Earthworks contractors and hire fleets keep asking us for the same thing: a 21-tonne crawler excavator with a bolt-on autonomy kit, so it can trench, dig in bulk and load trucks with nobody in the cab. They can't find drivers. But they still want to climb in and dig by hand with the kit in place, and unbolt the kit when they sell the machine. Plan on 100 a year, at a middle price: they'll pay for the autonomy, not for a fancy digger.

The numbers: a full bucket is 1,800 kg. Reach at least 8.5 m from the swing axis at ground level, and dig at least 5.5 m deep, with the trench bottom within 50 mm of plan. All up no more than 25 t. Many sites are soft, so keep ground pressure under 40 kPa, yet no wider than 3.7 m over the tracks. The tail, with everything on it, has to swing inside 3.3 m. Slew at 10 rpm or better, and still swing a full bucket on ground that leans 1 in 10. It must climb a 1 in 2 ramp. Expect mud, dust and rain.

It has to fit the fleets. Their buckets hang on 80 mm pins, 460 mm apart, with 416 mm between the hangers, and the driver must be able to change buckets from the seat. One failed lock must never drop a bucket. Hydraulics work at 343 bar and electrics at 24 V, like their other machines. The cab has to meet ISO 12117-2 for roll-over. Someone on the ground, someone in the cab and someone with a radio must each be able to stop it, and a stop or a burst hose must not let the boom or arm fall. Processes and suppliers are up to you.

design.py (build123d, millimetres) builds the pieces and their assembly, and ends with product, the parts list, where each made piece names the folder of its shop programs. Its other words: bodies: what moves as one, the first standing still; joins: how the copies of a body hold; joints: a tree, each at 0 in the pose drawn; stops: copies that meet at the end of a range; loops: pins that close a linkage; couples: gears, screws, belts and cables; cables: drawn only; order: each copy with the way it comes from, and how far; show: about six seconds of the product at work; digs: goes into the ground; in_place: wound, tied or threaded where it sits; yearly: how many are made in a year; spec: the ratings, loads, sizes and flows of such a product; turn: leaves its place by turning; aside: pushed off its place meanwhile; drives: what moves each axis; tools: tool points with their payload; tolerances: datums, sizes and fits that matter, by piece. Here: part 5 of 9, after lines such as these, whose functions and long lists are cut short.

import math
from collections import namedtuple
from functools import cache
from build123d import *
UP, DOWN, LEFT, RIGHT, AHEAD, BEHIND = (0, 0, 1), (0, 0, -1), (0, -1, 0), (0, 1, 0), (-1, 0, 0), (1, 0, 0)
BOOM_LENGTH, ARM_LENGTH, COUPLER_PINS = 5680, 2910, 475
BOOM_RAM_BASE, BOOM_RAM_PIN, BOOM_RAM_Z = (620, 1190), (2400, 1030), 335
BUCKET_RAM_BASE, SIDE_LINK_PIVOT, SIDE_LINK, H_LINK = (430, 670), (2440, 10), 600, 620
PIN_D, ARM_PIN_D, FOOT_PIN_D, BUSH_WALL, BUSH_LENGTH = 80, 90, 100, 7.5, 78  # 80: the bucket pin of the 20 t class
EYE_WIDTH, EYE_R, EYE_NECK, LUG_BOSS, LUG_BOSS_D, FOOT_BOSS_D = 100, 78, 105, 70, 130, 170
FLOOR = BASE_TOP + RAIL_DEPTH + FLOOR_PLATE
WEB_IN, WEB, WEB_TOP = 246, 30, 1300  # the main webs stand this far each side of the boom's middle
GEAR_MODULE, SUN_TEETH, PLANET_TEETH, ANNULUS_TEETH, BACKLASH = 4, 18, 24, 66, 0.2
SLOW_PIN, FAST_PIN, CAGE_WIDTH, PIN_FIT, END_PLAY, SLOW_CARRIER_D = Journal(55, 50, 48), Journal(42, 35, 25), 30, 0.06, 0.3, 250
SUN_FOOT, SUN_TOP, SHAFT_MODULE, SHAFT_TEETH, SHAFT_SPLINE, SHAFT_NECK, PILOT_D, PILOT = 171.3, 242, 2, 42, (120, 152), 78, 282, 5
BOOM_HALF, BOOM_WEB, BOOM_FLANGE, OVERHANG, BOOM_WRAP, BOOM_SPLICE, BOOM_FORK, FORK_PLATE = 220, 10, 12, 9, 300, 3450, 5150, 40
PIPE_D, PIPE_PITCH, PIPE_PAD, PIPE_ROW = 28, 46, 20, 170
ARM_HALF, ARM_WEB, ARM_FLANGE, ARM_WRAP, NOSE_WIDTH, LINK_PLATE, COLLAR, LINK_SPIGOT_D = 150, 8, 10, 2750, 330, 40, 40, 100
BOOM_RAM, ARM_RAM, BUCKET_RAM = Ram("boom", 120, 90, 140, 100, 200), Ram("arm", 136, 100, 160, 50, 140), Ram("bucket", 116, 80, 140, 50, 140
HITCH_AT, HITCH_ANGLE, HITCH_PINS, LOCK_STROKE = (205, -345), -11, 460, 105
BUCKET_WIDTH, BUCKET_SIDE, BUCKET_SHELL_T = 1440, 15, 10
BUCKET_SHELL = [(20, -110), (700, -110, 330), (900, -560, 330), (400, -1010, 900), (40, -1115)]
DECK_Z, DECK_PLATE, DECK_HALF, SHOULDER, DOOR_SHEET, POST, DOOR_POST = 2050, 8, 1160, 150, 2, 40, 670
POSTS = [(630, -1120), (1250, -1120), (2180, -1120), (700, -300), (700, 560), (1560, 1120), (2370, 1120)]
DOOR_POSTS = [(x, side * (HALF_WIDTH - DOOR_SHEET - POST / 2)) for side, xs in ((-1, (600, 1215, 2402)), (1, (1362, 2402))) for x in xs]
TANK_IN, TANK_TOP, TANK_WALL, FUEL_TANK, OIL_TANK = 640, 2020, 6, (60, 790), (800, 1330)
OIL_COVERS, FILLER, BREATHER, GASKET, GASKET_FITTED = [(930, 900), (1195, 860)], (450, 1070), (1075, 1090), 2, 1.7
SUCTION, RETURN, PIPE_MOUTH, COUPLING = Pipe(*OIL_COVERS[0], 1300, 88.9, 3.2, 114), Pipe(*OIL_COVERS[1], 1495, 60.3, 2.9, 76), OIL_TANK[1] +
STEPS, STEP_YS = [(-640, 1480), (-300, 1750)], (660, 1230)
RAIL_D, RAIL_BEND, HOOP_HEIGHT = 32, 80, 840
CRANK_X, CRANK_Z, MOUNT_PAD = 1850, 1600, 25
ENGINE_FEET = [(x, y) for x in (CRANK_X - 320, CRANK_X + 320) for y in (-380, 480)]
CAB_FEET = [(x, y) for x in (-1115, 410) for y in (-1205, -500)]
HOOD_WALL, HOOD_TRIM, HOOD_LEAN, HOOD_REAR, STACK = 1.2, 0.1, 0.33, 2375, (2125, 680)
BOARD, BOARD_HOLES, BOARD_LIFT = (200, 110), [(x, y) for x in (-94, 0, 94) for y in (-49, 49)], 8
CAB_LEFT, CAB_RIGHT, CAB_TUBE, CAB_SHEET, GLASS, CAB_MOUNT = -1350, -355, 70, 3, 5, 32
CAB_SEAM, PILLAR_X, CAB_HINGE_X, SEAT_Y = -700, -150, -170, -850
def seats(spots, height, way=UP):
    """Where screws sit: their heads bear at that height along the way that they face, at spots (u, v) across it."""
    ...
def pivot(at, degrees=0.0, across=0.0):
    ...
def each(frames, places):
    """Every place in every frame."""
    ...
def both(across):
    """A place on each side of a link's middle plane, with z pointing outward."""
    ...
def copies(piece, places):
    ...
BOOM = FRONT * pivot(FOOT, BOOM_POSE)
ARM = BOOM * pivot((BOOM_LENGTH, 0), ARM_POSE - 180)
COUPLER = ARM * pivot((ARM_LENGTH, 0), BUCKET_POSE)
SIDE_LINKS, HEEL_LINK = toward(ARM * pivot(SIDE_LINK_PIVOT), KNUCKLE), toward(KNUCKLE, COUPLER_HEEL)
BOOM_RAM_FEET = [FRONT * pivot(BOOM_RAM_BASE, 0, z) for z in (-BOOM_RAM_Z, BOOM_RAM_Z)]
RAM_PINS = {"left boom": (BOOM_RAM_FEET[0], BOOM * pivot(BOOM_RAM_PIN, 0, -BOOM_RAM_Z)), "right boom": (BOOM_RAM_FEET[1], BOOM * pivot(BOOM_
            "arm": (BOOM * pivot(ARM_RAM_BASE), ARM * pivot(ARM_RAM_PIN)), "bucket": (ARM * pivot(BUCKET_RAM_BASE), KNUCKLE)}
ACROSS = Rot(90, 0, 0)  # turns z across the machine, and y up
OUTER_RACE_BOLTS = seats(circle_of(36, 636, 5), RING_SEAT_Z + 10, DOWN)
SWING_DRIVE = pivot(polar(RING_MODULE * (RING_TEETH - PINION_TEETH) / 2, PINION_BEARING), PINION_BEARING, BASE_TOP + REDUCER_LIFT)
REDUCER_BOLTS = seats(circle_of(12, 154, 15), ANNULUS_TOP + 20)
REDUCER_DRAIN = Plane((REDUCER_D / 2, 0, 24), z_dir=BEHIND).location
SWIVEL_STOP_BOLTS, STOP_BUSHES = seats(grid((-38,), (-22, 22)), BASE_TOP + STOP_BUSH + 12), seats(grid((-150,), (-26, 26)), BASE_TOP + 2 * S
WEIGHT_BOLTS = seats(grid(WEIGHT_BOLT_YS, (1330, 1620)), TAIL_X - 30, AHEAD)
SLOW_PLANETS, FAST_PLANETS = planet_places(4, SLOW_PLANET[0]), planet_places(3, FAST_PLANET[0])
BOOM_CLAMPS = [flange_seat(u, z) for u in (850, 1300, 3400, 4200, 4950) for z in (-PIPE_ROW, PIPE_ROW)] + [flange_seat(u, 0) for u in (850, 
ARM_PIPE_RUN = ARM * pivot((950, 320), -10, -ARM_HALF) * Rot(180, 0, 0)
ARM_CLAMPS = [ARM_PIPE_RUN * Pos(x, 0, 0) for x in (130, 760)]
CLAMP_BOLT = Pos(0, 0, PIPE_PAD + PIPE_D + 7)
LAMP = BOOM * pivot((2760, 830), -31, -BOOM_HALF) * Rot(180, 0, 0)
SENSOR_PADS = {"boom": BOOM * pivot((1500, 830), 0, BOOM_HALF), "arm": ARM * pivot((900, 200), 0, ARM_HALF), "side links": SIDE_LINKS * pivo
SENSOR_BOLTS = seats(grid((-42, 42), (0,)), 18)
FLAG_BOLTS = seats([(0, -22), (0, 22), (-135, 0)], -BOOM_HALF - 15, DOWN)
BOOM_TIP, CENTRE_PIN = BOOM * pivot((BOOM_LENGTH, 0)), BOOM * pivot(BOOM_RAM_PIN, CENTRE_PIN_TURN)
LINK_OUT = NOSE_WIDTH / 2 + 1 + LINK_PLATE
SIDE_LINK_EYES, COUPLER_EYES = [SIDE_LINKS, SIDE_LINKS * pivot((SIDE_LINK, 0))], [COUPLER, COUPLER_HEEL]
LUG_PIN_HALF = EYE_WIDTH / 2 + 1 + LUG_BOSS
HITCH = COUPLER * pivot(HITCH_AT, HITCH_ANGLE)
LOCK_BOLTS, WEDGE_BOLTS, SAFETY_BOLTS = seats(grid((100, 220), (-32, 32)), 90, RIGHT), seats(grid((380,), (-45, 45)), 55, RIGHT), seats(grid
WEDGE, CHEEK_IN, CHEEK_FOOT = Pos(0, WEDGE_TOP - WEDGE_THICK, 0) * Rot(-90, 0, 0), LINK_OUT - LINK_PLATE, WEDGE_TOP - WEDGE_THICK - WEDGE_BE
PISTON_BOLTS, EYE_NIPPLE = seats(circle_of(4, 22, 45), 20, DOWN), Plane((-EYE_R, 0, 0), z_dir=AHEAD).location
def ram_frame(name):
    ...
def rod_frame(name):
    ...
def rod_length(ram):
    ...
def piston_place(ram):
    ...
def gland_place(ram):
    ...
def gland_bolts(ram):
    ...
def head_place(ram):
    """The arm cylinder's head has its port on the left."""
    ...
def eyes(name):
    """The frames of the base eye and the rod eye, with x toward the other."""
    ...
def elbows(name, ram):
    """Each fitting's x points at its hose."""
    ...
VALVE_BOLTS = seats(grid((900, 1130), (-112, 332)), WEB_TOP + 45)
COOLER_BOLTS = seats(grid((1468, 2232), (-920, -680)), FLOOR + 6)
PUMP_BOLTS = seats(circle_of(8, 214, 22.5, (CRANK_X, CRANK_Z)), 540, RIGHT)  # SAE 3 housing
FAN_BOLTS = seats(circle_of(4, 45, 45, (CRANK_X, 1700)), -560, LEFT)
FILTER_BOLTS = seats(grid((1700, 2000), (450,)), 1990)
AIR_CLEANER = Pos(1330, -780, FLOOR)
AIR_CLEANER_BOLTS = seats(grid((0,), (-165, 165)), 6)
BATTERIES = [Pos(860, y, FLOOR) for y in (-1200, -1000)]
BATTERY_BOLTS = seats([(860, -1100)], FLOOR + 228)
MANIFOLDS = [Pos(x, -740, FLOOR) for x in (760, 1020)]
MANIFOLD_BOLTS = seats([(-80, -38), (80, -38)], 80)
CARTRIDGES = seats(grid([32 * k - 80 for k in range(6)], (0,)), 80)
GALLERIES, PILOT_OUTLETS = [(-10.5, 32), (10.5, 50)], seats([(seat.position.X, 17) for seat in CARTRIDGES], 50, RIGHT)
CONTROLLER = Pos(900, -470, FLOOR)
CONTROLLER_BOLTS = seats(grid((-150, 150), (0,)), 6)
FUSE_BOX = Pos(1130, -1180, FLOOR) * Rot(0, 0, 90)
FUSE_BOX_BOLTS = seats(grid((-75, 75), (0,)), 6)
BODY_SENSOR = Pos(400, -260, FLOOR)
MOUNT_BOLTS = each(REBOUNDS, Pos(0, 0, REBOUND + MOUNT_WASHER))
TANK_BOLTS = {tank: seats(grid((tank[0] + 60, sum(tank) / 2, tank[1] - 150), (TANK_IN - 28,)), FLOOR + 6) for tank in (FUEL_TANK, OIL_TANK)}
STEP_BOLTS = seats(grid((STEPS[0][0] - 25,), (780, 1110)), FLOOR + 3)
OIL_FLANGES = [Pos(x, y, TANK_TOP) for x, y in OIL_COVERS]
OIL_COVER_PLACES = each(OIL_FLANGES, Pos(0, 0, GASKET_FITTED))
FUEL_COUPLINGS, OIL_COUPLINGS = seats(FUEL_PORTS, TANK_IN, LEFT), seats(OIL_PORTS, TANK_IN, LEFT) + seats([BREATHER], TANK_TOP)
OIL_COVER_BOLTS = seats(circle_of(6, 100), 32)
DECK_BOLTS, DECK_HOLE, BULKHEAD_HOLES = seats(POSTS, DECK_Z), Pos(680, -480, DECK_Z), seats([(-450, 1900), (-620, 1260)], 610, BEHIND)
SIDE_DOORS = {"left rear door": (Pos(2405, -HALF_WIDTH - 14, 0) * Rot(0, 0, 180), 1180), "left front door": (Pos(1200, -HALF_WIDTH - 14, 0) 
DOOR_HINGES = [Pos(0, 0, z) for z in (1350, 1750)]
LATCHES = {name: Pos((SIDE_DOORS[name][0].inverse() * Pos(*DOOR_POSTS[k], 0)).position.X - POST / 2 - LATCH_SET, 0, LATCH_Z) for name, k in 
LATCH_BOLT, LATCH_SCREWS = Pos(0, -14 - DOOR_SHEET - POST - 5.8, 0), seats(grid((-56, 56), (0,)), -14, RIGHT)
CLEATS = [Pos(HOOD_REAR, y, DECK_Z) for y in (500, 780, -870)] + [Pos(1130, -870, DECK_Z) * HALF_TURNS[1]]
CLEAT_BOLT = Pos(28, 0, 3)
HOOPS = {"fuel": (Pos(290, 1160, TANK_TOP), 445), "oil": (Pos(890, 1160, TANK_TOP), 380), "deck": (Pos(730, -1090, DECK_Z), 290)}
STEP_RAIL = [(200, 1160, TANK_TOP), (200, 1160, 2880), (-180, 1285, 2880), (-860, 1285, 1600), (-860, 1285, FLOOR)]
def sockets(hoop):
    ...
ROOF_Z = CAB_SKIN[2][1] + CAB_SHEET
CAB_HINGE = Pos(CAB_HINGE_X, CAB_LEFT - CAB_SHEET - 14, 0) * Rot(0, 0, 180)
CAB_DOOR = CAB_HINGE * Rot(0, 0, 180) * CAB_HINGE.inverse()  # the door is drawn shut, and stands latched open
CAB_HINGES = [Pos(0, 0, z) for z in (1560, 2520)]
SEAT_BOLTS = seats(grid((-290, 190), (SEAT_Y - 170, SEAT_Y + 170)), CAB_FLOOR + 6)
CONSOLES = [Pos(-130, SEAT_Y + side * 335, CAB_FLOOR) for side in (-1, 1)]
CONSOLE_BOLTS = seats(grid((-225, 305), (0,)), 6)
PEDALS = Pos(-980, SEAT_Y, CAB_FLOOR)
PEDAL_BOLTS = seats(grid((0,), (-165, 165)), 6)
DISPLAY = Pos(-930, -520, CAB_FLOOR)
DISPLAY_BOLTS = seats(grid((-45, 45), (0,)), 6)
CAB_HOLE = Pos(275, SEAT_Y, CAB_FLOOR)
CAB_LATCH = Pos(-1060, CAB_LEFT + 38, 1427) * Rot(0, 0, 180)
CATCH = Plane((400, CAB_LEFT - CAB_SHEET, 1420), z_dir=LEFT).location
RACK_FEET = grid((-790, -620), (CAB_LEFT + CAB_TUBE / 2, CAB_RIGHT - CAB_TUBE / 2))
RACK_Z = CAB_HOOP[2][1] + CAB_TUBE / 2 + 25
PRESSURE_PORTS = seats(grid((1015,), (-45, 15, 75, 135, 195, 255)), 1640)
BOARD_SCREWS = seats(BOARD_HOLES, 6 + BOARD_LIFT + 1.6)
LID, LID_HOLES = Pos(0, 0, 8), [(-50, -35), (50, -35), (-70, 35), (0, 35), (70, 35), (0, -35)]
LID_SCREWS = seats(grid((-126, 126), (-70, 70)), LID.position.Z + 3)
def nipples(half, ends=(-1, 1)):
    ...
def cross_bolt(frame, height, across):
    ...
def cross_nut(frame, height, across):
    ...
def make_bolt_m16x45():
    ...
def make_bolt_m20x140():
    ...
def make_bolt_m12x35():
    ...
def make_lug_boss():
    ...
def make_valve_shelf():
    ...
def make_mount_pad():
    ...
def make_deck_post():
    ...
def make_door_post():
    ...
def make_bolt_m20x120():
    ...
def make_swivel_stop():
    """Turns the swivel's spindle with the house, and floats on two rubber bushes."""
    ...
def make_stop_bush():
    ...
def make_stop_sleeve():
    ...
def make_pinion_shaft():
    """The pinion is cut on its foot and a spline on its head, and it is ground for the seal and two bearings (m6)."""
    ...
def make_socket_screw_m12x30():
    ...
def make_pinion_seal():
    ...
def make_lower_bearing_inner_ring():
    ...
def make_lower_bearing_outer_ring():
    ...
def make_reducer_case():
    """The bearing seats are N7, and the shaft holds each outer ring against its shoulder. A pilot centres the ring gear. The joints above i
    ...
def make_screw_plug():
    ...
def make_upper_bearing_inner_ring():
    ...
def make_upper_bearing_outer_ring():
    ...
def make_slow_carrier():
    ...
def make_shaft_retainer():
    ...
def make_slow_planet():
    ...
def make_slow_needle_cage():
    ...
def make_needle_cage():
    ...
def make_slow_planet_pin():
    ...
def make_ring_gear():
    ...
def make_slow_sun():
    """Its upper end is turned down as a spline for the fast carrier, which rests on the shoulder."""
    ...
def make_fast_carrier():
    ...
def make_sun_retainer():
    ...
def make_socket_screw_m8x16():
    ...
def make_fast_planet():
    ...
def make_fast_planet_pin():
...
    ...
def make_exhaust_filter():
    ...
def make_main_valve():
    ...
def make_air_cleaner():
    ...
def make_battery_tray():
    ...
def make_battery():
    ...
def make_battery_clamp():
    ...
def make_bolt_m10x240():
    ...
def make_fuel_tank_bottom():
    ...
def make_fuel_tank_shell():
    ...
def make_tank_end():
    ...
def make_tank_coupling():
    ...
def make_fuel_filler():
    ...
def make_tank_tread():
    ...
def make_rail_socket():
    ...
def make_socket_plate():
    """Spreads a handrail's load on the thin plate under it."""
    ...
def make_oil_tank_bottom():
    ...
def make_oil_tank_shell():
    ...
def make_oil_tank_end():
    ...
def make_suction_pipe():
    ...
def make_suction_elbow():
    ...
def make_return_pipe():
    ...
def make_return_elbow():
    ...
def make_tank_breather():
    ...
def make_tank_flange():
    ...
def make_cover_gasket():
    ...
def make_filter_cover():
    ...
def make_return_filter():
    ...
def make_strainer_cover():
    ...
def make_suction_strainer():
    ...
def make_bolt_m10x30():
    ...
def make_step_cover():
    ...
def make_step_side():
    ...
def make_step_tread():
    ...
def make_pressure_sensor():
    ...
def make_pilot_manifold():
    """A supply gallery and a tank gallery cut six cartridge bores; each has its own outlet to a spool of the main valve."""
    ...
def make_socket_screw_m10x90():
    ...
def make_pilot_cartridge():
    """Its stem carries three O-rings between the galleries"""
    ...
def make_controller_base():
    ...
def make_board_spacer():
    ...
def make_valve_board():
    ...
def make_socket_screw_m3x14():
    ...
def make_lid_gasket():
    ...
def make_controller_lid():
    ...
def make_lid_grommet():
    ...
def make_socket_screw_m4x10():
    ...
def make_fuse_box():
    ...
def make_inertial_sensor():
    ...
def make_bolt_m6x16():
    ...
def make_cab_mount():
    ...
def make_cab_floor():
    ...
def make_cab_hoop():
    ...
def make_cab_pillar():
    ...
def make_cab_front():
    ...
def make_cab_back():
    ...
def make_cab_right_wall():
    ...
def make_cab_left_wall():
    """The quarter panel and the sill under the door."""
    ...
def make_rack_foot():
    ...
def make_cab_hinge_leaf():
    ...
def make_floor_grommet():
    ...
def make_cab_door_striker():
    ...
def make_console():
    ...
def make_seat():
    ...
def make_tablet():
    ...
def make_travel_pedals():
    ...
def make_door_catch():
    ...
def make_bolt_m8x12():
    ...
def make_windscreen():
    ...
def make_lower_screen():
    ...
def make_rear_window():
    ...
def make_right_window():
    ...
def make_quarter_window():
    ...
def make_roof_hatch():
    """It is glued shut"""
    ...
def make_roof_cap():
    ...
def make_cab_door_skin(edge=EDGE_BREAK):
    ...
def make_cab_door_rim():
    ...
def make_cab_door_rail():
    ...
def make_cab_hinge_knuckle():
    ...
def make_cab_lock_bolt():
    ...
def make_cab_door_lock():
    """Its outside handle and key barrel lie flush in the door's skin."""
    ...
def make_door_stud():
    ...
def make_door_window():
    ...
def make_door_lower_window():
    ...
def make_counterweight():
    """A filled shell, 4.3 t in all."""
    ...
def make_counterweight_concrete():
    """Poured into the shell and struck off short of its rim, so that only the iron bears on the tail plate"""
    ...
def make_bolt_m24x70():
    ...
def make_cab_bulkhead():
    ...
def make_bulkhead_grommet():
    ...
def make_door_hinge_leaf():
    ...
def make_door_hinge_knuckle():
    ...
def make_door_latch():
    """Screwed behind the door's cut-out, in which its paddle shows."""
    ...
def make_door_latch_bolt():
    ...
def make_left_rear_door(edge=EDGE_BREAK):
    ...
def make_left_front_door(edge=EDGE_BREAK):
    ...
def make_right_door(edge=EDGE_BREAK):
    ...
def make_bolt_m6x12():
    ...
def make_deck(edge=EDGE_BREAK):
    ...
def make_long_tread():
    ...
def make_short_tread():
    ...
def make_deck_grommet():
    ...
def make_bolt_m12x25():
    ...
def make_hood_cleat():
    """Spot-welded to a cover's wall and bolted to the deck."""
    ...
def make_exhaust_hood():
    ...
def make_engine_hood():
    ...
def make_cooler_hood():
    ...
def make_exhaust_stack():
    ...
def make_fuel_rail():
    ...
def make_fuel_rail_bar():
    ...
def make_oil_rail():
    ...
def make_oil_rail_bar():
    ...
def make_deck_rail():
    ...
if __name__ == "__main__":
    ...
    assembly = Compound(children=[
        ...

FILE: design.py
        Pos() * make_valve_shelf(),  # Valve shelf-1
        *copies(make_mount_pad(), [Pos(x, y, FLOOR) for x, y in ENGINE_FEET + CAB_FEET]),  # Mount pad
        *copies(make_deck_post(), [Pos(x, y, FLOOR) for x, y in POSTS]),  # Deck post
        *copies(make_door_post(), [Pos(x, y, FLOOR) for x, y in DOOR_POSTS]),  # Door post
        Pos(STEP_RAIL[-1]) * make_rail_socket(),  # Rail socket-1
        Pos() * make_battery_tray(),  # Battery tray-1
        Pos() * make_cab_bulkhead(),  # Cab bulkhead-1
        *copies(make_door_hinge_leaf(), each([frame for frame, length in SIDE_DOORS.values()], DOOR_HINGES)),  # Door hinge leaf
        Pos(-845, 960, FLOOR) * make_step_tread(),  # Step tread-1
        BODY_SENSOR * make_sensor_pad(),  # Sensor pad-1
        *copies(make_bolt_m20x120(), OUTER_RACE_BOLTS),  # Bolt M20x120
        Pos() * make_swivel_stop(),  # Swivel stop-1
        *copies(make_stop_bush(), STOP_BUSHES),  # Stop bush
        *copies(make_stop_sleeve(), STOP_BUSHES),  # Stop sleeve
        SWING_DRIVE * make_pinion_shaft(),  # Pinion shaft-1
        SWING_DRIVE * Pos(0, 0, -51) * make_pinion_seal(),  # Pinion seal-1
        SWING_DRIVE * Pos(0, 0, -35) * make_lower_bearing_inner_ring(),  # Lower bearing inner ring-1
        SWING_DRIVE * Pos(0, 0, -35) * make_lower_bearing_outer_ring(),  # Lower bearing outer ring-1
        SWING_DRIVE * make_reducer_case(),  # Reducer case-1
        SWING_DRIVE * REDUCER_DRAIN * make_screw_plug(),  # Screw plug-1
        SWING_DRIVE * Pos(0, 0, 55) * make_upper_bearing_inner_ring(),  # Upper bearing inner ring-1
        SWING_DRIVE * Pos(0, 0, 55) * make_upper_bearing_outer_ring(),  # Upper bearing outer ring-1
        SWING_DRIVE * make_slow_carrier(),  # Slow carrier-1
        SWING_DRIVE * Pos(0, 0, 153) * make_shaft_retainer(),  # Shaft retainer-1
        SWING_DRIVE * Pos(0, 0, 159) * make_socket_screw_m12x30(),  # Socket screw M12x30-1
        *copies(make_slow_planet(), SLOW_PLANETS),  # Slow planet
        *copies(make_slow_needle_cage(), SLOW_PLANETS),  # Slow needle cage
        *copies(make_slow_needle_cage(), each(SLOW_PLANETS, Pos(0, 0, CAGE_WIDTH))),  # Slow needle cage
        *copies(make_slow_planet_pin(), SLOW_PLANETS),  # Slow planet pin
        SWING_DRIVE * Rot(0, 0, 180 / ANNULUS_TEETH) * make_ring_gear(),  # Ring gear-1
        SWING_DRIVE * make_slow_sun(),  # Slow sun-1
        SWING_DRIVE * make_fast_carrier(),  # Fast carrier-1
        SWING_DRIVE * make_sun_retainer(),  # Sun retainer-1
        SWING_DRIVE * Pos(0, 0, SUN_TOP + 3) * make_socket_screw_m8x16(),  # Socket screw M8x16-1
        *copies(make_fast_planet(), FAST_PLANETS),  # Fast planet
        *copies(make_needle_cage(), FAST_PLANETS),  # Needle cage
        *copies(make_fast_planet_pin(), FAST_PLANETS),  # Fast planet pin
        SWING_DRIVE * make_swing_motor_shaft(),  # Swing motor shaft-1
        SWING_DRIVE * make_swing_motor(),  # Swing motor-1
        SWING_DRIVE * make_fast_sun(),  # Fast sun-1
        *copies(make_reducer_stud(), each(each(SWING_DRIVE, REDUCER_BOLTS), Pos(0, 0, 20))),  # Reducer stud
        *copies(make_lock_nut_m16(), each(SWING_DRIVE, REDUCER_BOLTS)),  # Lock nut M16
        BOOM * make_boom_rear_top_plate(),  # Boom rear top plate-1
        BOOM * make_boom_front_top_plate(),  # Boom front top plate-1
        *copies(make_boom_rear_side(), each(BOOM, [Pos(0, 0, -BOOM_HALF), Pos(0, 0, BOOM_HALF - BOOM_WEB)])),  # Boom rear side
        *copies(make_boom_front_side(), each(BOOM, [Pos(0, 0, -BOOM_HALF), Pos(0, 0, BOOM_HALF - BOOM_WEB)])),  # Boom front side
        *copies(make_boom_fork(), each(BOOM, [Pos(0, 0, -BOOM_HALF), Pos(0, 0, BOOM_HALF - FORK_PLATE)])),  # Boom fork
        *copies(make_fork_boss(), each(BOOM_TIP, both(BOOM_HALF - FORK_PLATE))),  # Fork boss
        BOOM * make_boom_rear_baffle(),  # Boom rear baffle-1
        BOOM * make_boom_middle_baffle(),  # Boom middle baffle-1
        BOOM * make_boom_front_baffle(),  # Boom front baffle-1
        BOOM * make_boom_end_plate(),  # Boom end plate-1
        BOOM * pivot(BOOM_RAM_PIN, 0, BOOM_WEB - BOOM_HALF) * make_boom_centre_tube(),  # Boom centre tube-1
        BOOM * make_boom_foot_boss(),  # Boom foot boss-1
        *copies(make_boom_centre_boss(), each(CENTRE_PIN, both(BOOM_HALF))),  # Boom centre boss
        BOOM * make_boom_rear_bottom_plate(),  # Boom rear bottom plate-1
        BOOM * make_boom_front_bottom_plate(),  # Boom front bottom plate-1
        BOOM * make_boom_foot_wrap(),  # Boom foot wrap-1
        *copies(make_boom_cylinder_lug(), each(BOOM, LUG_ZS)),  # Boom cylinder lug
        *copies(make_lug_boss(), each(RAM_PINS["arm"][0], both(EYE_WIDTH / 2 + 1))),  # Lug boss
        *copies(make_pipe_pad(), BOOM_CLAMPS),  # Pipe pad
        LAMP * make_lamp_guard(),  # Lamp guard-1
        SENSOR_PADS["boom"] * make_sensor_pad(),  # Sensor pad-2
        *copies(make_foot_bush(), each(BOOM, both(WEB_IN - 9 - BUSH_LENGTH))),  # Foot bush
        *copies(make_foot_seal(), each(BOOM, both(WEB_IN - 9))),  # Foot seal
        *copies(make_boom_pipe(), [BOOM * Pos(0, 0, row + side * PIPE_PITCH / 2) for row in (-PIPE_ROW, PIPE_ROW) for side in (-1, 1)]),  # Boom pipe
        *copies(make_feed_pipe(), [BOOM * Pos(0, 0, side * PIPE_PITCH / 2) for side in (-1, 1)]),  # Feed pipe
        *copies(make_pipe_clamp(), BOOM_CLAMPS),  # Pipe clamp
        *copies(make_bolt_m10x50(), each(BOOM_CLAMPS, CLAMP_BOLT)),  # Bolt M10x50
        LAMP * make_work_lamp(),  # Work lamp-1
        BOOM * make_foot_pin(),  # Foot pin-1
        *copies(make_grease_nipple(), each(BOOM, nipples(WEB_IN + 80))),  # Grease nipple
        cross_bolt(BOOM, WEB_IN + 60, FOOT_BOSS_D) * make_bolt_m16x190(),  # Bolt M16x190-1
        cross_nut(BOOM, WEB_IN + 60, FOOT_BOSS_D) * make_lock_nut_m16(),  # Lock nut M16-13
        ARM * make_arm_inner_plate(),  # Arm inner plate-1
        *copies(make_arm_side(), each(ARM, [Pos(0, 0, -ARM_HALF), Pos(0, 0, ARM_HALF - ARM_WEB)])),  # Arm side
        ARM * make_arm_baffle(),  # Arm baffle-1
        *copies(make_arm_inner_web(), each(ARM, LUG_ZS)),  # Arm inner web
        ARM * make_arm_pivot_boss(),  # Arm pivot boss-1
        *copies(make_nose_boss(), [ARM * pivot(SIDE_LINK_PIVOT), ARM * pivot((ARM_LENGTH, 0))]),  # Nose boss
        ARM * make_arm_outer_plate(),  # Arm outer plate-1
        ARM * make_arm_nose_wrap(),  # Arm nose wrap-1
        ARM * make_arm_heel_plate(),  # Arm heel plate-1
        *copies(make_arm_heel_lug(), each(ARM, LUG_ZS)),  # Arm heel lug
        *copies(make_arm_cylinder_lug(), each(ARM, LUG_ZS)),  # Arm cylinder lug
        *copies(make_lug_boss(), each([RAM_PINS["arm"][1], RAM_PINS["bucket"][0]], both(EYE_WIDTH / 2 + 1))),  # Lug boss
        *copies(make_pipe_pad(), ARM_CLAMPS),  # Pipe pad
        SENSOR_PADS["arm"] * make_sensor_pad(),  # Sensor pad-3
        *copies(make_pivot_bush(), each(ARM, both(BOOM_HALF - FORK_PLATE - 9 - BUSH_LENGTH))),  # Pivot bush
        *copies(make_pivot_seal(), each(ARM, both(BOOM_HALF - FORK_PLATE - 9))),  # Pivot seal
        *copies(make_bush(), each([SIDE_LINKS, COUPLER], both(NOSE_WIDTH / 2 - 8 - BUSH_LENGTH))),  # Bush
        *copies(make_pin_seal(), each([SIDE_LINKS, COUPLER], both(NOSE_WIDTH / 2 - 8))),  # Pin seal
        *copies(make_arm_pipe(), [ARM_PIPE_RUN * Rot(180, 0, 0) * Pos(side * 10, side * PIPE_PITCH / 2, -PIPE_PAD - PIPE_D / 2) for side in (-1, 1)]),  # Arm pipe
        *copies(make_pipe_clamp(), ARM_CLAMPS),  # Pipe clamp
        *copies(make_bolt_m10x50(), each(ARM_CLAMPS, CLAMP_BOLT)),  # Bolt M10x50
        BOOM_TIP * make_arm_pivot_pin(),  # Arm pivot pin-1
        *copies(make_grease_nipple(), each(BOOM_TIP, nipples(BOOM_HALF, [1]))),  # Grease nipple
        BOOM_TIP * make_pin_flag(),  # Pin flag-1
        *copies(make_bolt_m12x35(), each(BOOM_TIP, FLAG_BOLTS)),  # Bolt M12x35
        ram_frame("left boom") * Pos(0, 0, EYE_NECK + BOOM_RAM.cap) * make_boom_barrel(),  # Boom barrel-1
        ram_frame("left boom") * Pos(0, 0, EYE_NECK) * make_boom_cylinder_cap(),  # Boom cylinder cap-1
        ram_frame("left boom") * head_place(BOOM_RAM) * make_boom_cylinder_head(),  # Boom cylinder head-1
        eyes("left boom")[0] * make_cylinder_eye(),  # Cylinder eye-1
        eyes("left boom")[0] * make_eye_bush(),  # Eye bush-1
        eyes("left boom")[0] * EYE_NIPPLE * make_grease_nipple(),  # Grease nipple-4
        elbows("left boom", BOOM_RAM)[1] * make_port_elbow(),  # Port elbow-1
        rod_frame("left boom") * Pos(0, 0, -EYE_NECK - rod_length(BOOM_RAM)) * make_boom_rod(),  # Boom rod-1
        eyes("left boom")[1] * make_boom_rod_eye(),  # Boom rod eye-1
        eyes("left boom")[1] * make_boom_eye_bush(),  # Boom eye bush-1
        eyes("left boom")[1] * EYE_NIPPLE * make_grease_nipple(),  # Grease nipple-5
        ram_frame("left boom") * gland_place(BOOM_RAM) * make_boom_gland(),  # Boom gland-1
        ram_frame("left boom") * gland_place(BOOM_RAM) * Pos(0, 0, -39) * make_boom_guide_ring(),  # Boom guide ring-1
        ram_frame("left boom") * gland_place(BOOM_RAM) * Pos(0, 0, -8) * make_boom_rod_seal(),  # Boom rod seal-1
        ram_frame("left boom") * gland_place(BOOM_RAM) * Pos(0, 0, 21) * make_boom_wiper(),  # Boom wiper-1
        ram_frame("left boom") * gland_place(BOOM_RAM) * Pos(0, 0, -27) * make_boom_gland_o_ring(),  # Boom gland O-ring-1
        ram_frame("left boom") * gland_place(BOOM_RAM) * Pos(0, 0, -24) * make_boom_back_up_ring(),  # Boom back-up ring-1
        rod_frame("left boom") * piston_place(BOOM_RAM) * make_boom_piston(),  # Boom piston-1
        rod_frame("left boom") * piston_place(BOOM_RAM) * Pos(0, 0, BOOM_RAM.piston - 6) * make_boom_piston_o_ring(),  # Boom piston O-ring-1
        *copies(make_socket_screw_m16x190(), each(rod_frame("left boom") * piston_place(BOOM_RAM), PISTON_BOLTS)),  # Socket screw M16x190
        rod_frame("left boom") * piston_place(BOOM_RAM) * Pos(0, 0, 30) * make_boom_piston_seal(),  # Boom piston seal-1
        *copies(make_boom_wear_ring(), each(rod_frame("left boom") * piston_place(BOOM_RAM), [Pos(0, 0, 7), Pos(0, 0, 50)])),  # Boom wear ring
        *copies(make_socket_screw_m16x55(), each(ram_frame("left boom") * gland_place(BOOM_RAM), gland_bolts(BOOM_RAM))),  # Socket screw M16x55
        ram_frame("right boom") * Pos(0, 0, EYE_NECK + BOOM_RAM.cap) * make_boom_barrel(),  # Boom barrel-2
        ram_frame("right boom") * Pos(0, 0, EYE_NECK) * make_boom_cylinder_cap(),  # Boom cylinder cap-2
        ram_frame("right boom") * head_place(BOOM_RAM) * make_boom_cylinder_head(),  # Boom cylinder head-2
        eyes("right boom")[0] * make_cylinder_eye(),  # Cylinder eye-2
        eyes("right boom")[0] * make_eye_bush(),  # Eye bush-2
        eyes("right boom")[0] * EYE_NIPPLE * make_grease_nipple(),  # Grease nipple-6
        elbows("right boom", BOOM_RAM)[1] * make_port_elbow(),  # Port elbow-2
        rod_frame("right boom") * Pos(0, 0, -EYE_NECK - rod_length(BOOM_RAM)) * make_boom_rod(),  # Boom rod-2

        eyes("right boom")[1] * make_boom_rod_eye(),  # Boom rod eye-2
        eyes("right boom")[1] * make_boom_eye_bush(),  # Boom eye bush-2
        eyes("right boom")[1] * EYE_NIPPLE * make_grease_nipple(),  # Grease nipple-7
        ram_frame("right boom") * gland_place(BOOM_RAM) * make_boom_gland(),  # Boom gland-2
        ram_frame("right boom") * gland_place(BOOM_RAM) * Pos(0, 0, -39) * make_boom_guide_ring(),  # Boom guide ring-2
        ram_frame("right boom") * gland_place(BOOM_RAM) * Pos(0, 0, -8) * make_boom_rod_seal(),  # Boom rod seal-2
        ram_frame("right boom") * gland_place(BOOM_RAM) * Pos(0, 0, 21) * make_boom_wiper(),  # Boom wiper-2
        ram_frame("right boom") * gland_place(BOOM_RAM) * Pos(0, 0, -27) * make_boom_gland_o_ring(),  # Boom gland O-ring-2
        ram_frame("right boom") * gland_place(BOOM_RAM) * Pos(0, 0, -24) * make_boom_back_up_ring(),  # Boom back-up ring-2
        rod_frame("right boom") * piston_place(BOOM_RAM) * make_boom_piston(),  # Boom piston-2
        rod_frame("right boom") * piston_place(BOOM_RAM) * Pos(0, 0, BOOM_RAM.piston - 6) * make_boom_piston_o_ring(),  # Boom piston O-ring-2
        *copies(make_socket_screw_m16x190(), each(rod_frame("right boom") * piston_place(BOOM_RAM), PISTON_BOLTS)),  # Socket screw M16x190
        rod_frame("right boom") * piston_place(BOOM_RAM) * Pos(0, 0, 30) * make_boom_piston_seal(),  # Boom piston seal-2
        *copies(make_boom_wear_ring(), each(rod_frame("right boom") * piston_place(BOOM_RAM), [Pos(0, 0, 7), Pos(0, 0, 50)])),  # Boom wear ring
        *copies(make_socket_screw_m16x55(), each(ram_frame("right boom") * gland_place(BOOM_RAM), gland_bolts(BOOM_RAM))),  # Socket screw M16x55
        *copies(make_short_pin(), [BOOM_RAM_FEET[0] * Rot(180, 0, 0), BOOM_RAM_FEET[1]]),  # Short pin
        *copies(make_bolt_m16x150(), [cross_bolt(frame, LUG_PIN_HALF - 20, LUG_BOSS_D) for frame in (BOOM_RAM_FEET[0] * Rot(180, 0, 0), BOOM_RAM_FEET[1])]),  # Bolt M16x150
        *copies(make_lock_nut_m16(), [cross_nut(frame, LUG_PIN_HALF - 20, LUG_BOSS_D) for frame in (BOOM_RAM_FEET[0] * Rot(180, 0, 0), BOOM_RAM_FEET[1])]),  # Lock nut M16
        CENTRE_PIN * make_boom_cylinder_pin(),  # Boom cylinder pin-1
        *copies(make_pin_collar(), each(CENTRE_PIN, both(BOOM_RAM_Z + EYE_WIDTH / 2 + 1))),  # Pin collar
        *copies(make_bolt_m16x150(), [cross_bolt(CENTRE_PIN, side * (BOOM_RAM_Z + EYE_WIDTH / 2 + 21), LUG_BOSS_D) for side in (-1, 1)]),  # Bolt M16x150
        *copies(make_lock_nut_m16(), [cross_nut(CENTRE_PIN, side * (BOOM_RAM_Z + EYE_WIDTH / 2 + 21), LUG_BOSS_D) for side in (-1, 1)]),  # Lock nut M16
        cross_bolt(CENTRE_PIN, BOOM_RAM_Z - EYE_WIDTH / 2 - 19, 140) * make_bolt_m16x160(),  # Bolt M16x160-1
        cross_nut(CENTRE_PIN, BOOM_RAM_Z - EYE_WIDTH / 2 - 19, 140) * make_lock_nut_m16(),  # Lock nut M16-18
        ram_frame("arm") * Pos(0, 0, EYE_NECK + ARM_RAM.cap) * make_arm_barrel(),  # Arm barrel-1
        ram_frame("arm") * Pos(0, 0, EYE_NECK) * make_arm_cylinder_cap(),  # Arm cylinder cap-1
        ram_frame("arm") * head_place(ARM_RAM) * make_arm_cylinder_head(),  # Arm cylinder head-1
        eyes("arm")[0] * make_cylinder_eye(),  # Cylinder eye-3
        eyes("arm")[0] * make_eye_bush(),  # Eye bush-3
        eyes("arm")[0] * EYE_NIPPLE * make_grease_nipple(),  # Grease nipple-8
        rod_frame("arm") * Pos(0, 0, -EYE_NECK - rod_length(ARM_RAM)) * make_arm_rod(),  # Arm rod-1
        eyes("arm")[1] * make_cylinder_eye(),  # Cylinder eye-4
        eyes("arm")[1] * make_eye_bush(),  # Eye bush-4
        eyes("arm")[1] * EYE_NIPPLE * make_grease_nipple(),  # Grease nipple-9
        ram_frame("arm") * gland_place(ARM_RAM) * make_arm_gland(),  # Arm gland-1
        ram_frame("arm") * gland_place(ARM_RAM) * Pos(0, 0, -39) * make_arm_guide_ring(),  # Arm guide ring-1
        ram_frame("arm") * gland_place(ARM_RAM) * Pos(0, 0, -8) * make_arm_rod_seal(),  # Arm rod seal-1
        ram_frame("arm") * gland_place(ARM_RAM) * Pos(0, 0, 21) * make_arm_wiper(),  # Arm wiper-1
        ram_frame("arm") * gland_place(ARM_RAM) * Pos(0, 0, -27) * make_arm_gland_o_ring(),  # Arm gland O-ring-1
        ram_frame("arm") * gland_place(ARM_RAM) * Pos(0, 0, -24) * make_arm_back_up_ring(),  # Arm back-up ring-1
        rod_frame("arm") * piston_place(ARM_RAM) * make_arm_piston(),  # Arm piston-1
        rod_frame("arm") * piston_place(ARM_RAM) * Pos(0, 0, ARM_RAM.piston - 6) * make_arm_piston_o_ring(),  # Arm piston O-ring-1
        *copies(make_socket_screw_m16x130(), each(rod_frame("arm") * piston_place(ARM_RAM), PISTON_BOLTS)),  # Socket screw M16x130
        rod_frame("arm") * piston_place(ARM_RAM) * Pos(0, 0, 30) * make_arm_piston_seal(),  # Arm piston seal-1
        *copies(make_arm_wear_ring(), each(rod_frame("arm") * piston_place(ARM_RAM), [Pos(0, 0, 7), Pos(0, 0, 50)])),  # Arm wear ring
        *copies(make_socket_screw_m16x55(), each(ram_frame("arm") * gland_place(ARM_RAM), gland_bolts(ARM_RAM))),  # Socket screw M16x55
        RAM_PINS["arm"][0] * make_short_pin(),  # Short pin-3
        cross_bolt(RAM_PINS["arm"][0], LUG_PIN_HALF - 20, LUG_BOSS_D) * make_bolt_m16x150(),  # Bolt M16x150-5
        cross_nut(RAM_PINS["arm"][0], LUG_PIN_HALF - 20, LUG_BOSS_D) * make_lock_nut_m16(),  # Lock nut M16-19
        HITCH * Pos(0, 0, -LINK_OUT) * make_coupler_cheek(),  # Coupler cheek-1
        HITCH * make_coupler_bridge(),  # Coupler bridge-1
        HITCH * make_wedge_bed(),  # Wedge bed-1
        HITCH * Pos(0, 0, LINK_OUT - LINK_PLATE) * make_coupler_cheek(),  # Coupler cheek-2
        *copies(make_wedge_guide(), [HITCH * Pos(0, 0, z) for z in (-CHEEK_IN, CHEEK_IN - 25)]),  # Wedge guide
        *copies(make_coupler_boss(), each(COUPLER_EYES, both(LINK_OUT))),  # Coupler boss
        HITCH * make_lock_cylinder_rod(),  # Lock cylinder rod-1
        HITCH * make_lock_cylinder(),  # Lock cylinder-1
        *copies(make_bolt_m12x40(), each(HITCH, LOCK_BOLTS)),  # Bolt M12x40
        HITCH * make_bucket_shell(),  # Bucket shell-1
        HITCH * make_bucket_beam(),  # Bucket beam-1
        *copies(make_bucket_side(), each(HITCH, [Pos(0, 0, -BUCKET_WIDTH / 2), Pos(0, 0, BUCKET_WIDTH / 2 - BUCKET_SIDE)])),  # Bucket side
        HITCH * pivot(BUCKET_SHELL[4], math.degrees(math.atan2(BUCKET_SHELL[4][1] - BUCKET_SHELL[3][1], BUCKET_SHELL[4][0] - BUCKET_SHELL[3][0]))) * make_cutting_edge(),  # Cutting edge-1
        *copies(make_bucket_wear_strip(), [HITCH * Pos(0, 0, z) for z in (-540, -180, 180, 540)]),  # Bucket wear strip
        *copies(make_bucket_gusset(), [HITCH * Pos(0, 0, side * (LINK_OUT + 17)) for side in (-1, 1)]),  # Bucket gusset
        *copies(make_bucket_hanger(), each(HITCH, [Pos(0, 0, -LINK_OUT - 32), Pos(0, 0, LINK_OUT + 2)])),  # Bucket hanger
        *copies(make_bucket_pin(), [HITCH, HITCH * Pos(HITCH_PINS, 0, 0)]),  # Bucket pin
        HITCH * WEDGE * make_coupler_wedge(),  # Coupler wedge-1
        *copies(make_bolt_m12x120(), each(HITCH, WEDGE_BOLTS)),  # Bolt M12x120
        HEEL_LINK * pivot((H_LINK, 0)) * make_nose_boss(),  # Nose boss-3
        *copies(make_h_link_bar(), each(HEEL_LINK, [Pos(0, 0, -160), Pos(0, 0, 160 - LINK_PLATE)])),  # H-link bar
        HEEL_LINK * make_h_link_web(),  # H-link web-1
        *copies(make_h_link_boss(), each(HEEL_LINK, both(EYE_WIDTH / 2 + 1))),  # H-link boss
        *copies(make_bush(), each([HEEL_LINK, HEEL_LINK * pivot((H_LINK, 0))], both(NOSE_WIDTH / 2 - 8 - BUSH_LENGTH))),  # Bush
        *copies(make_pin_seal(), each([HEEL_LINK, HEEL_LINK * pivot((H_LINK, 0))], both(NOSE_WIDTH / 2 - 8))),  # Pin seal
        ram_frame("bucket") * Pos(0, 0, EYE_NECK + BUCKET_RAM.cap) * make_bucket_barrel(),  # Bucket barrel-1
        ram_frame("bucket") * Pos(0, 0, EYE_NECK) * make_bucket_cylinder_cap(),  # Bucket cylinder cap-1
        ram_frame("bucket") * head_place(BUCKET_RAM) * make_bucket_cylinder_head(),  # Bucket cylinder head-1
        eyes("bucket")[0] * make_cylinder_eye(),  # Cylinder eye-5
        eyes("bucket")[0] * make_eye_bush(),  # Eye bush-5
        eyes("bucket")[0] * EYE_NIPPLE * make_grease_nipple(),  # Grease nipple-10
        *copies(make_port_elbow(), elbows("bucket", BUCKET_RAM)),  # Port elbow
        rod_frame("bucket") * Pos(0, 0, -EYE_NECK - rod_length(BUCKET_RAM)) * make_bucket_rod(),  # Bucket rod-1
        eyes("bucket")[1] * make_cylinder_eye(),  # Cylinder eye-6
        eyes("bucket")[1] * make_eye_bush(),  # Eye bush-6
        eyes("bucket")[1] * EYE_NIPPLE * make_grease_nipple(),  # Grease nipple-11
        ram_frame("bucket") * gland_place(BUCKET_RAM) * make_bucket_gland(),  # Bucket gland-1
        ram_frame("bucket") * gland_place(BUCKET_RAM) * Pos(0, 0, -39) * make_bucket_guide_ring(),  # Bucket guide ring-1
        ram_frame("bucket") * gland_place(BUCKET_RAM) * Pos(0, 0, -8) * make_bucket_rod_seal(),  # Bucket rod seal-1
        ram_frame("bucket") * gland_place(BUCKET_RAM) * Pos(0, 0, 21) * make_bucket_wiper(),  # Bucket wiper-1
        ram_frame("bucket") * gland_place(BUCKET_RAM) * Pos(0, 0, -27) * make_bucket_gland_o_ring(),  # Bucket gland O-ring-1
        ram_frame("bucket") * gland_place(BUCKET_RAM) * Pos(0, 0, -24) * make_bucket_back_up_ring(),  # Bucket back-up ring-1
        rod_frame("bucket") * piston_place(BUCKET_RAM) * make_bucket_piston(),  # Bucket piston-1
        rod_frame("bucket") * piston_place(BUCKET_RAM) * Pos(0, 0, BUCKET_RAM.piston - 6) * make_bucket_piston_o_ring(),  # Bucket piston O-ring-1
        *copies(make_socket_screw_m16x130(), each(rod_frame("bucket") * piston_place(BUCKET_RAM), PISTON_BOLTS)),  # Socket screw M16x130
        rod_frame("bucket") * piston_place(BUCKET_RAM) * Pos(0, 0, 30) * make_bucket_piston_seal(),  # Bucket piston seal-1
        *copies(make_bucket_wear_ring(), each(rod_frame("bucket") * piston_place(BUCKET_RAM), [Pos(0, 0, 7), Pos(0, 0, 50)])),  # Bucket wear ring
        *copies(make_socket_screw_m16x55(), each(ram_frame("bucket") * gland_place(BUCKET_RAM), gland_bolts(BUCKET_RAM))),  # Socket screw M16x55
        SIDE_LINKS * Pos(0, 0, -LINK_OUT) * make_side_link(),  # Side link-1
        *copies(make_link_boss(), each(SIDE_LINK_EYES, both(LINK_OUT)[1])),  # Link boss
        SIDE_LINKS * Pos(0, 0, LINK_OUT - LINK_PLATE) * make_side_link(),  # Side link-2
        *copies(make_link_boss(), each(SIDE_LINK_EYES, both(LINK_OUT)[0])),  # Link boss
        SENSOR_PADS["side links"] * make_sensor_pad(),  # Sensor pad-4
        *copies(make_link_pin(), SIDE_LINK_EYES),  # Link pin
        *copies(make_link_pin(), COUPLER_EYES),  # Link pin
        *copies(make_grease_nipple(), each(SIDE_LINK_EYES, nipples(LINK_OUT + COLLAR))),  # Grease nipple
        *copies(make_grease_nipple(), each(COUPLER_EYES, nipples(LINK_OUT + COLLAR))),  # Grease nipple
        *copies(make_bolt_m16x150(), [cross_bolt(eye, side * (LINK_OUT + 20), LUG_BOSS_D) for eye in SIDE_LINK_EYES for side in (-1, 1)]),  # Bolt M16x150
        *copies(make_lock_nut_m16(), [cross_nut(eye, side * (LINK_OUT + 20), LUG_BOSS_D) for eye in SIDE_LINK_EYES for side in (-1, 1)]),  # Lock nut M16
        *copies(make_bolt_m16x150(), [cross_bolt(eye, LINK_OUT + 20, LUG_BOSS_D) for eye in COUPLER_EYES]),  # Bolt M16x150
        *copies(make_lock_nut_m16(), [cross_nut(eye, LINK_OUT + 20, LUG_BOSS_D) for eye in COUPLER_EYES]),  # Lock nut M16
        *copies(make_short_pin(), [RAM_PINS["arm"][1], RAM_PINS["bucket"][0]]),  # Short pin
        *copies(make_bolt_m16x150(), [cross_bolt(eye, LUG_PIN_HALF - 20, LUG_BOSS_D) for eye in (RAM_PINS["arm"][1], RAM_PINS["bucket"][0])]),  # Bolt M16x150
        *copies(make_lock_nut_m16(), [cross_nut(eye, LUG_PIN_HALF - 20, LUG_BOSS_D) for eye in (RAM_PINS["arm"][1], RAM_PINS["bucket"][0])]),  # Lock nut M16
        *copies(make_engine_mount(), [Pos(x, y, FLOOR + MOUNT_PAD) for x, y in ENGINE_FEET]),  # Engine mount
        Pos() * make_engine(),  # Engine-1
        Pos() * make_pump_group(),  # Pump group-1
        *copies(make_bolt_m12x40(), PUMP_BOLTS),  # Bolt M12x40
        Pos(CRANK_X, -550, 1700) * ACROSS * make_fan(),  # Fan-1
        *copies(make_bolt_m10x25(), FAN_BOLTS),  # Bolt M10x25
        *copies(make_bolt_m20x140(), MOUNT_BOLTS[:4]),  # Bolt M20x140
        Pos() * make_cooler_pack(),  # Cooler pack-1
        *copies(make_bolt_m10x16(), COOLER_BOLTS),  # Bolt M10x16
        Pos() * make_exhaust_filter(),  # Exhaust filter-1
        *copies(make_bolt_m12x40(), FILTER_BOLTS),  # Bolt M12x40
        Pos() * make_main_valve(),  # Main valve-1
        *copies(make_bolt_m16x45(), VALVE_BOLTS),  # Bolt M16x45
        AIR_CLEANER * make_air_cleaner(),  # Air cleaner-1
        *copies(make_bolt_m10x16(), each(AIR_CLEANER, AIR_CLEANER_BOLTS)),  # Bolt M10x16
        *copies(make_battery(), BATTERIES),  # Battery
        Pos() * make_battery_clamp(),  # Battery clamp-1
        *copies(make_bolt_m10x240(), BATTERY_BOLTS),  # Bolt M10x240
        Pos() * make_fuel_tank_bottom(),  # Fuel tank bottom-1
        Pos() * make_fuel_tank_shell(),  # Fuel tank shell-1
        *copies(make_tank_end(), [Pos(FUEL_TANK[0] + 6, 0, 0), Pos(FUEL_TANK[1] - 6 - TANK_WALL, 0, 0)]),  # Tank end
        *copies(make_tank_coupling(), FUEL_COUPLINGS),  # Tank coupling
        FUEL_COUPLINGS[0] * Pos(0, 0, COUPLING) * make_screw_plug(),  # Screw plug-2
        Pos(*FILLER, TANK_TOP) * make_fuel_filler(),  # Fuel filler-1
        Pos(sum(FUEL_TANK) / 2, 835, TANK_TOP) * make_tank_tread(),  # Tank tread-1
        *copies(make_rail_socket(), sockets("fuel") + [Pos(STEP_RAIL[0])]),  # Rail socket
        *copies(make_socket_plate(), sockets("fuel") + [Pos(STEP_RAIL[0])]),  # Socket plate
        Pos() * make_oil_tank_bottom(),  # Oil tank bottom-1
        Pos() * make_oil_tank_shell(),  # Oil tank shell-1
        Pos(OIL_TANK[1] - 6 - TANK_WALL, 0, 0) * make_oil_tank_end(),  # Oil tank end-1
        Pos(SUCTION[:3]) * make_suction_pipe(),  # Suction pipe-1
        Pos(SUCTION[:3]) * make_suction_elbow(),  # Suction elbow-1
        Pos(RETURN[:3]) * make_return_pipe(),  # Return pipe-1
        Pos(RETURN[:3]) * make_return_elbow(),  # Return elbow-1
        Pos(OIL_TANK[0] + 6, 0, 0) * make_tank_end(),  # Tank end-3
        *copies(make_tank_coupling(), OIL_COUPLINGS),  # Tank coupling
        OIL_COUPLINGS[0] * Pos(0, 0, COUPLING) * make_screw_plug(),  # Screw plug-3
        OIL_COUPLINGS[-1] * Pos(0, 0, COUPLING) * make_tank_breather(),  # Tank breather-1
        *copies(make_tank_flange(), OIL_FLANGES),  # Tank flange
        *copies(make_rail_socket(), sockets("oil")),  # Rail socket
        *copies(make_socket_plate(), sockets("oil")),  # Socket plate
        *copies(make_cover_gasket(), OIL_FLANGES),  # Cover gasket
        OIL_COVER_PLACES[1] * make_filter_cover(),  # Filter cover-1
        OIL_COVER_PLACES[1] * make_return_filter(),  # Return filter-1
        OIL_COVER_PLACES[0] * make_strainer_cover(),  # Strainer cover-1
        OIL_COVER_PLACES[0] * make_suction_strainer(),  # Suction strainer-1
        *copies(make_bolt_m10x30(), each(OIL_COVER_PLACES, OIL_COVER_BOLTS)),  # Bolt M10x30
        *copies(make_bolt_m10x16(), TANK_BOLTS[FUEL_TANK] + TANK_BOLTS[OIL_TANK]),  # Bolt M10x16
        Pos() * make_step_cover(),  # Step cover-1
        *copies(make_step_side(), [Pos(0, STEP_YS[0] + 5, 0), Pos(0, STEP_YS[1] - 8, 0)]),  # Step side
        *copies(make_step_tread(), [Pos(x + 165, sum(STEP_YS) / 2, z) for x, z in STEPS]),  # Step tread
        *copies(make_bolt_m10x16(), STEP_BOLTS),  # Bolt M10x16
        *copies(make_pressure_sensor(), PRESSURE_PORTS),  # Pressure sensor
        *copies(make_pilot_manifold(), MANIFOLDS),  # Pilot manifold
        *copies(make_screw_plug(), each(MANIFOLDS[0], seats(GALLERIES, -100, AHEAD))),  # Screw plug
        *copies(make_socket_screw_m10x90(), each(MANIFOLDS, MANIFOLD_BOLTS)),  # Socket screw M10x90
        *copies(make_pilot_cartridge(), each(MANIFOLDS, CARTRIDGES)),  # Pilot cartridge
        CONTROLLER * make_controller_base(),  # Controller base-1
        *copies(make_board_spacer(), [CONTROLLER * Pos(x, y, 6) for x, y in BOARD_HOLES]),  # Board spacer
        CONTROLLER * Pos(0, 0, 6 + BOARD_LIFT) * make_valve_board(),  # Valve board-1
        *copies(make_socket_screw_m3x14(), each(CONTROLLER, BOARD_SCREWS)),  # Socket screw M3x14
        CONTROLLER * make_lid_gasket(),  # Lid gasket-1
        CONTROLLER * LID * make_controller_lid(),  # Controller lid-1
        *copies(make_lid_grommet(), each(CONTROLLER * LID, seats(LID_HOLES, 55))),  # Lid grommet
        *copies(make_socket_screw_m4x10(), each(CONTROLLER, LID_SCREWS)),  # Socket screw M4x10
        *copies(make_bolt_m10x16(), each(CONTROLLER, CONTROLLER_BOLTS)),  # Bolt M10x16
        FUSE_BOX * make_fuse_box(),  # Fuse box-1
        *copies(make_bolt_m10x16(), each(FUSE_BOX, FUSE_BOX_BOLTS)),  # Bolt M10x16
        BODY_SENSOR * make_inertial_sensor(),  # Inertial sensor-1
        *copies(make_bolt_m6x16(), each(BODY_SENSOR, SENSOR_BOLTS)),  # Bolt M6x16
        SENSOR_PADS["boom"] * make_inertial_sensor(),  # Inertial sensor-2
        *copies(make_bolt_m6x16(), each(SENSOR_PADS["boom"], SENSOR_BOLTS)),  # Bolt M6x16
        SENSOR_PADS["arm"] * make_inertial_sensor(),  # Inertial sensor-3
        *copies(make_bolt_m6x16(), each(SENSOR_PADS["arm"], SENSOR_BOLTS)),  # Bolt M6x16
        SENSOR_PADS["side links"] * make_inertial_sensor(),  # Inertial sensor-4
        *copies(make_bolt_m6x16(), each(SENSOR_PADS["side links"], SENSOR_BOLTS)),  # Bolt M6x16
        *copies(make_cab_mount(), [Pos(x, y, FLOOR + MOUNT_PAD) for x, y in CAB_FEET]),  # Cab mount
        Pos() * make_cab_floor(),  # Cab floor-1
        *copies(make_cab_hoop(), [Pos(0, CAB_LEFT + CAB_TUBE / 2, 0), Pos(0, CAB_RIGHT - CAB_TUBE / 2, 0)]),  # Cab hoop
        Pos(PILLAR_X, CAB_LEFT + CAB_TUBE / 2, 0) * make_cab_pillar(),  # Cab pillar-1
        Pos() * make_cab_front(),  # Cab front-1
        Pos() * make_cab_back(),  # Cab back-1
        Pos() * make_cab_right_wall(),  # Cab right wall-1
        Pos() * make_cab_left_wall(),  # Cab left wall-1
        *copies(make_rack_foot(), [Pos(x, y, RACK_Z - 25) for x, y in RACK_FEET]),  # Rack foot
        *copies(make_cab_hinge_leaf(), each(CAB_HINGE, CAB_HINGES)),  # Cab hinge leaf
        CAB_HOLE * make_floor_grommet(),  # Floor grommet-1
        Pos() * make_cab_door_striker(),  # Cab door striker-1
        CONSOLES[1] * make_console(),  # Console-1
        *copies(make_bolt_m10x16(), each(CONSOLES[1], CONSOLE_BOLTS)),  # Bolt M10x16
        Pos() * make_seat(),  # Seat-1
        *copies(make_bolt_m10x16(), SEAT_BOLTS),  # Bolt M10x16
        CONSOLES[0] * make_console(),  # Console-2
        DISPLAY * make_tablet(),  # Tablet-1
        PEDALS * make_travel_pedals(),  # Travel pedals-1
        *copies(make_bolt_m10x16(), each(CONSOLES[0], CONSOLE_BOLTS) + each(PEDALS, PEDAL_BOLTS) + each(DISPLAY, DISPLAY_BOLTS)),  # Bolt M10x16
        CATCH * make_door_catch(),  # Door catch-1
        CATCH * Pos(0, 0, -CAB_SHEET) * Rot(180, 0, 0) * make_bolt_m8x12(),  # Bolt M8x12-1
        Pos() * make_windscreen(),  # Windscreen-1
        Pos() * make_lower_screen(),  # Lower screen-1
        Pos() * make_rear_window(),  # Rear window-1
        Pos() * make_right_window(),  # Right window-1
        Pos() * make_quarter_window(),  # Quarter window-1
        Pos() * make_roof_hatch(),  # Roof hatch-1
        Pos(0, 0, ROOF_Z) * make_roof_cap(),  # Roof cap-1
        *copies(make_bolt_m20x110(), MOUNT_BOLTS[4:]),  # Bolt M20x110
        CAB_DOOR * make_cab_door_skin(),  # Cab door skin-1
        CAB_DOOR * Pos(0, CAB_LEFT + 15, 0) * make_cab_door_rim(),  # Cab door rim-1
        CAB_DOOR * Pos(0, CAB_LEFT + 15, 1962) * make_cab_door_rail(),  # Cab door rail-1
        *copies(make_cab_hinge_knuckle(), each(CAB_DOOR * CAB_HINGE, CAB_HINGES)),  # Cab hinge knuckle
        CAB_DOOR * CAB_LATCH * make_cab_lock_bolt(),  # Cab lock bolt-1
        CAB_DOOR * make_cab_door_lock(),  # Cab door lock-1
        CATCH * make_door_stud(),  # Door stud-1
        CAB_DOOR * make_door_window(),  # Door window-1
        CAB_DOOR * make_door_lower_window(),  # Door lower window-1
        Pos() * make_counterweight(),  # Counterweight-1
        Pos() * make_counterweight_concrete(),  # Counterweight concrete-1
        *copies(make_bolt_m24x70(), WEIGHT_BOLTS),  # Bolt M24x70
        *copies(make_bulkhead_grommet(), BULKHEAD_HOLES),  # Bulkhead grommet
        SIDE_DOORS["left rear door"][0] * make_left_rear_door(),  # Left rear door-1
        *copies(make_door_hinge_knuckle(), each(SIDE_DOORS["left rear door"][0], DOOR_HINGES)),  # Door hinge knuckle
        SIDE_DOORS["left rear door"][0] * LATCHES["left rear door"] * LATCH_BOLT * make_door_latch_bolt(),  # Door latch bolt-1
        SIDE_DOORS["left rear door"][0] * LATCHES["left rear door"] * make_door_latch(),  # Door latch-1
        *copies(make_bolt_m6x12(), each(SIDE_DOORS["left rear door"][0] * LATCHES["left rear door"], LATCH_SCREWS)),  # Bolt M6x12
        SIDE_DOORS["left front door"][0] * make_left_front_door(),  # Left front door-1
        *copies(make_door_hinge_knuckle(), each(SIDE_DOORS["left front door"][0], DOOR_HINGES)),  # Door hinge knuckle
        SIDE_DOORS["left front door"][0] * LATCHES["left front door"] * LATCH_BOLT * make_door_latch_bolt(),  # Door latch bolt-2
        SIDE_DOORS["left front door"][0] * LATCHES["left front door"] * make_door_latch(),  # Door latch-2
        *copies(make_bolt_m6x12(), each(SIDE_DOORS["left front door"][0] * LATCHES["left front door"], LATCH_SCREWS)),  # Bolt M6x12
        SIDE_DOORS["right door"][0] * make_right_door(),  # Right door-1
        *copies(make_door_hinge_knuckle(), each(SIDE_DOORS["right door"][0], DOOR_HINGES)),  # Door hinge knuckle
        SIDE_DOORS["right door"][0] * LATCHES["right door"] * LATCH_BOLT * make_door_latch_bolt(),  # Door latch bolt-3
        SIDE_DOORS["right door"][0] * LATCHES["right door"] * make_door_latch(),  # Door latch-3
        *copies(make_bolt_m6x12(), each(SIDE_DOORS["right door"][0] * LATCHES["right door"], LATCH_SCREWS)),  # Bolt M6x12
        Pos() * make_deck(),  # Deck-1
        Pos(1115, 210, DECK_Z) * make_long_tread(),  # Long tread-1

        *copies(make_short_tread(), [Pos(765, 370, DECK_Z), Pos(965, -540, DECK_Z)]),  # Short tread
        *copies(make_rail_socket(), sockets("deck")),  # Rail socket
        *copies(make_socket_plate(), sockets("deck")),  # Socket plate
        DECK_HOLE * make_deck_grommet(),  # Deck grommet-1
        *copies(make_bolt_m12x25(), DECK_BOLTS),  # Bolt M12x25
        Pos(0, 0, DECK_Z) * make_exhaust_hood(),  # Exhaust hood-1
        *copies(make_hood_cleat(), CLEATS[:2]),  # Hood cleat
        Pos(0, 0, DECK_Z) * make_engine_hood(),  # Engine hood-1
        Pos(0, 0, DECK_Z) * make_cooler_hood(),  # Cooler hood-1
        *copies(make_hood_cleat(), CLEATS[2:]),  # Hood cleat
        *copies(make_bolt_m8x12(), each(CLEATS, CLEAT_BOLT)),  # Bolt M8x12
        Pos(*STACK, 2490) * make_exhaust_stack(),  # Exhaust stack-1
        HOOPS["fuel"][0] * make_fuel_rail(),  # Fuel rail-1
        HOOPS["fuel"][0] * Pos(RAIL_D / 2, 0, HOOP_HEIGHT / 2) * Rot(0, 90, 0) * make_fuel_rail_bar(),  # Fuel rail bar-1
        HOOPS["oil"][0] * make_oil_rail(),  # Oil rail-1
        HOOPS["oil"][0] * Pos(RAIL_D / 2, 0, HOOP_HEIGHT / 2) * Rot(0, 90, 0) * make_oil_rail_bar(),  # Oil rail bar-1
        HOOPS["deck"][0] * make_deck_rail(),  # Deck rail-1
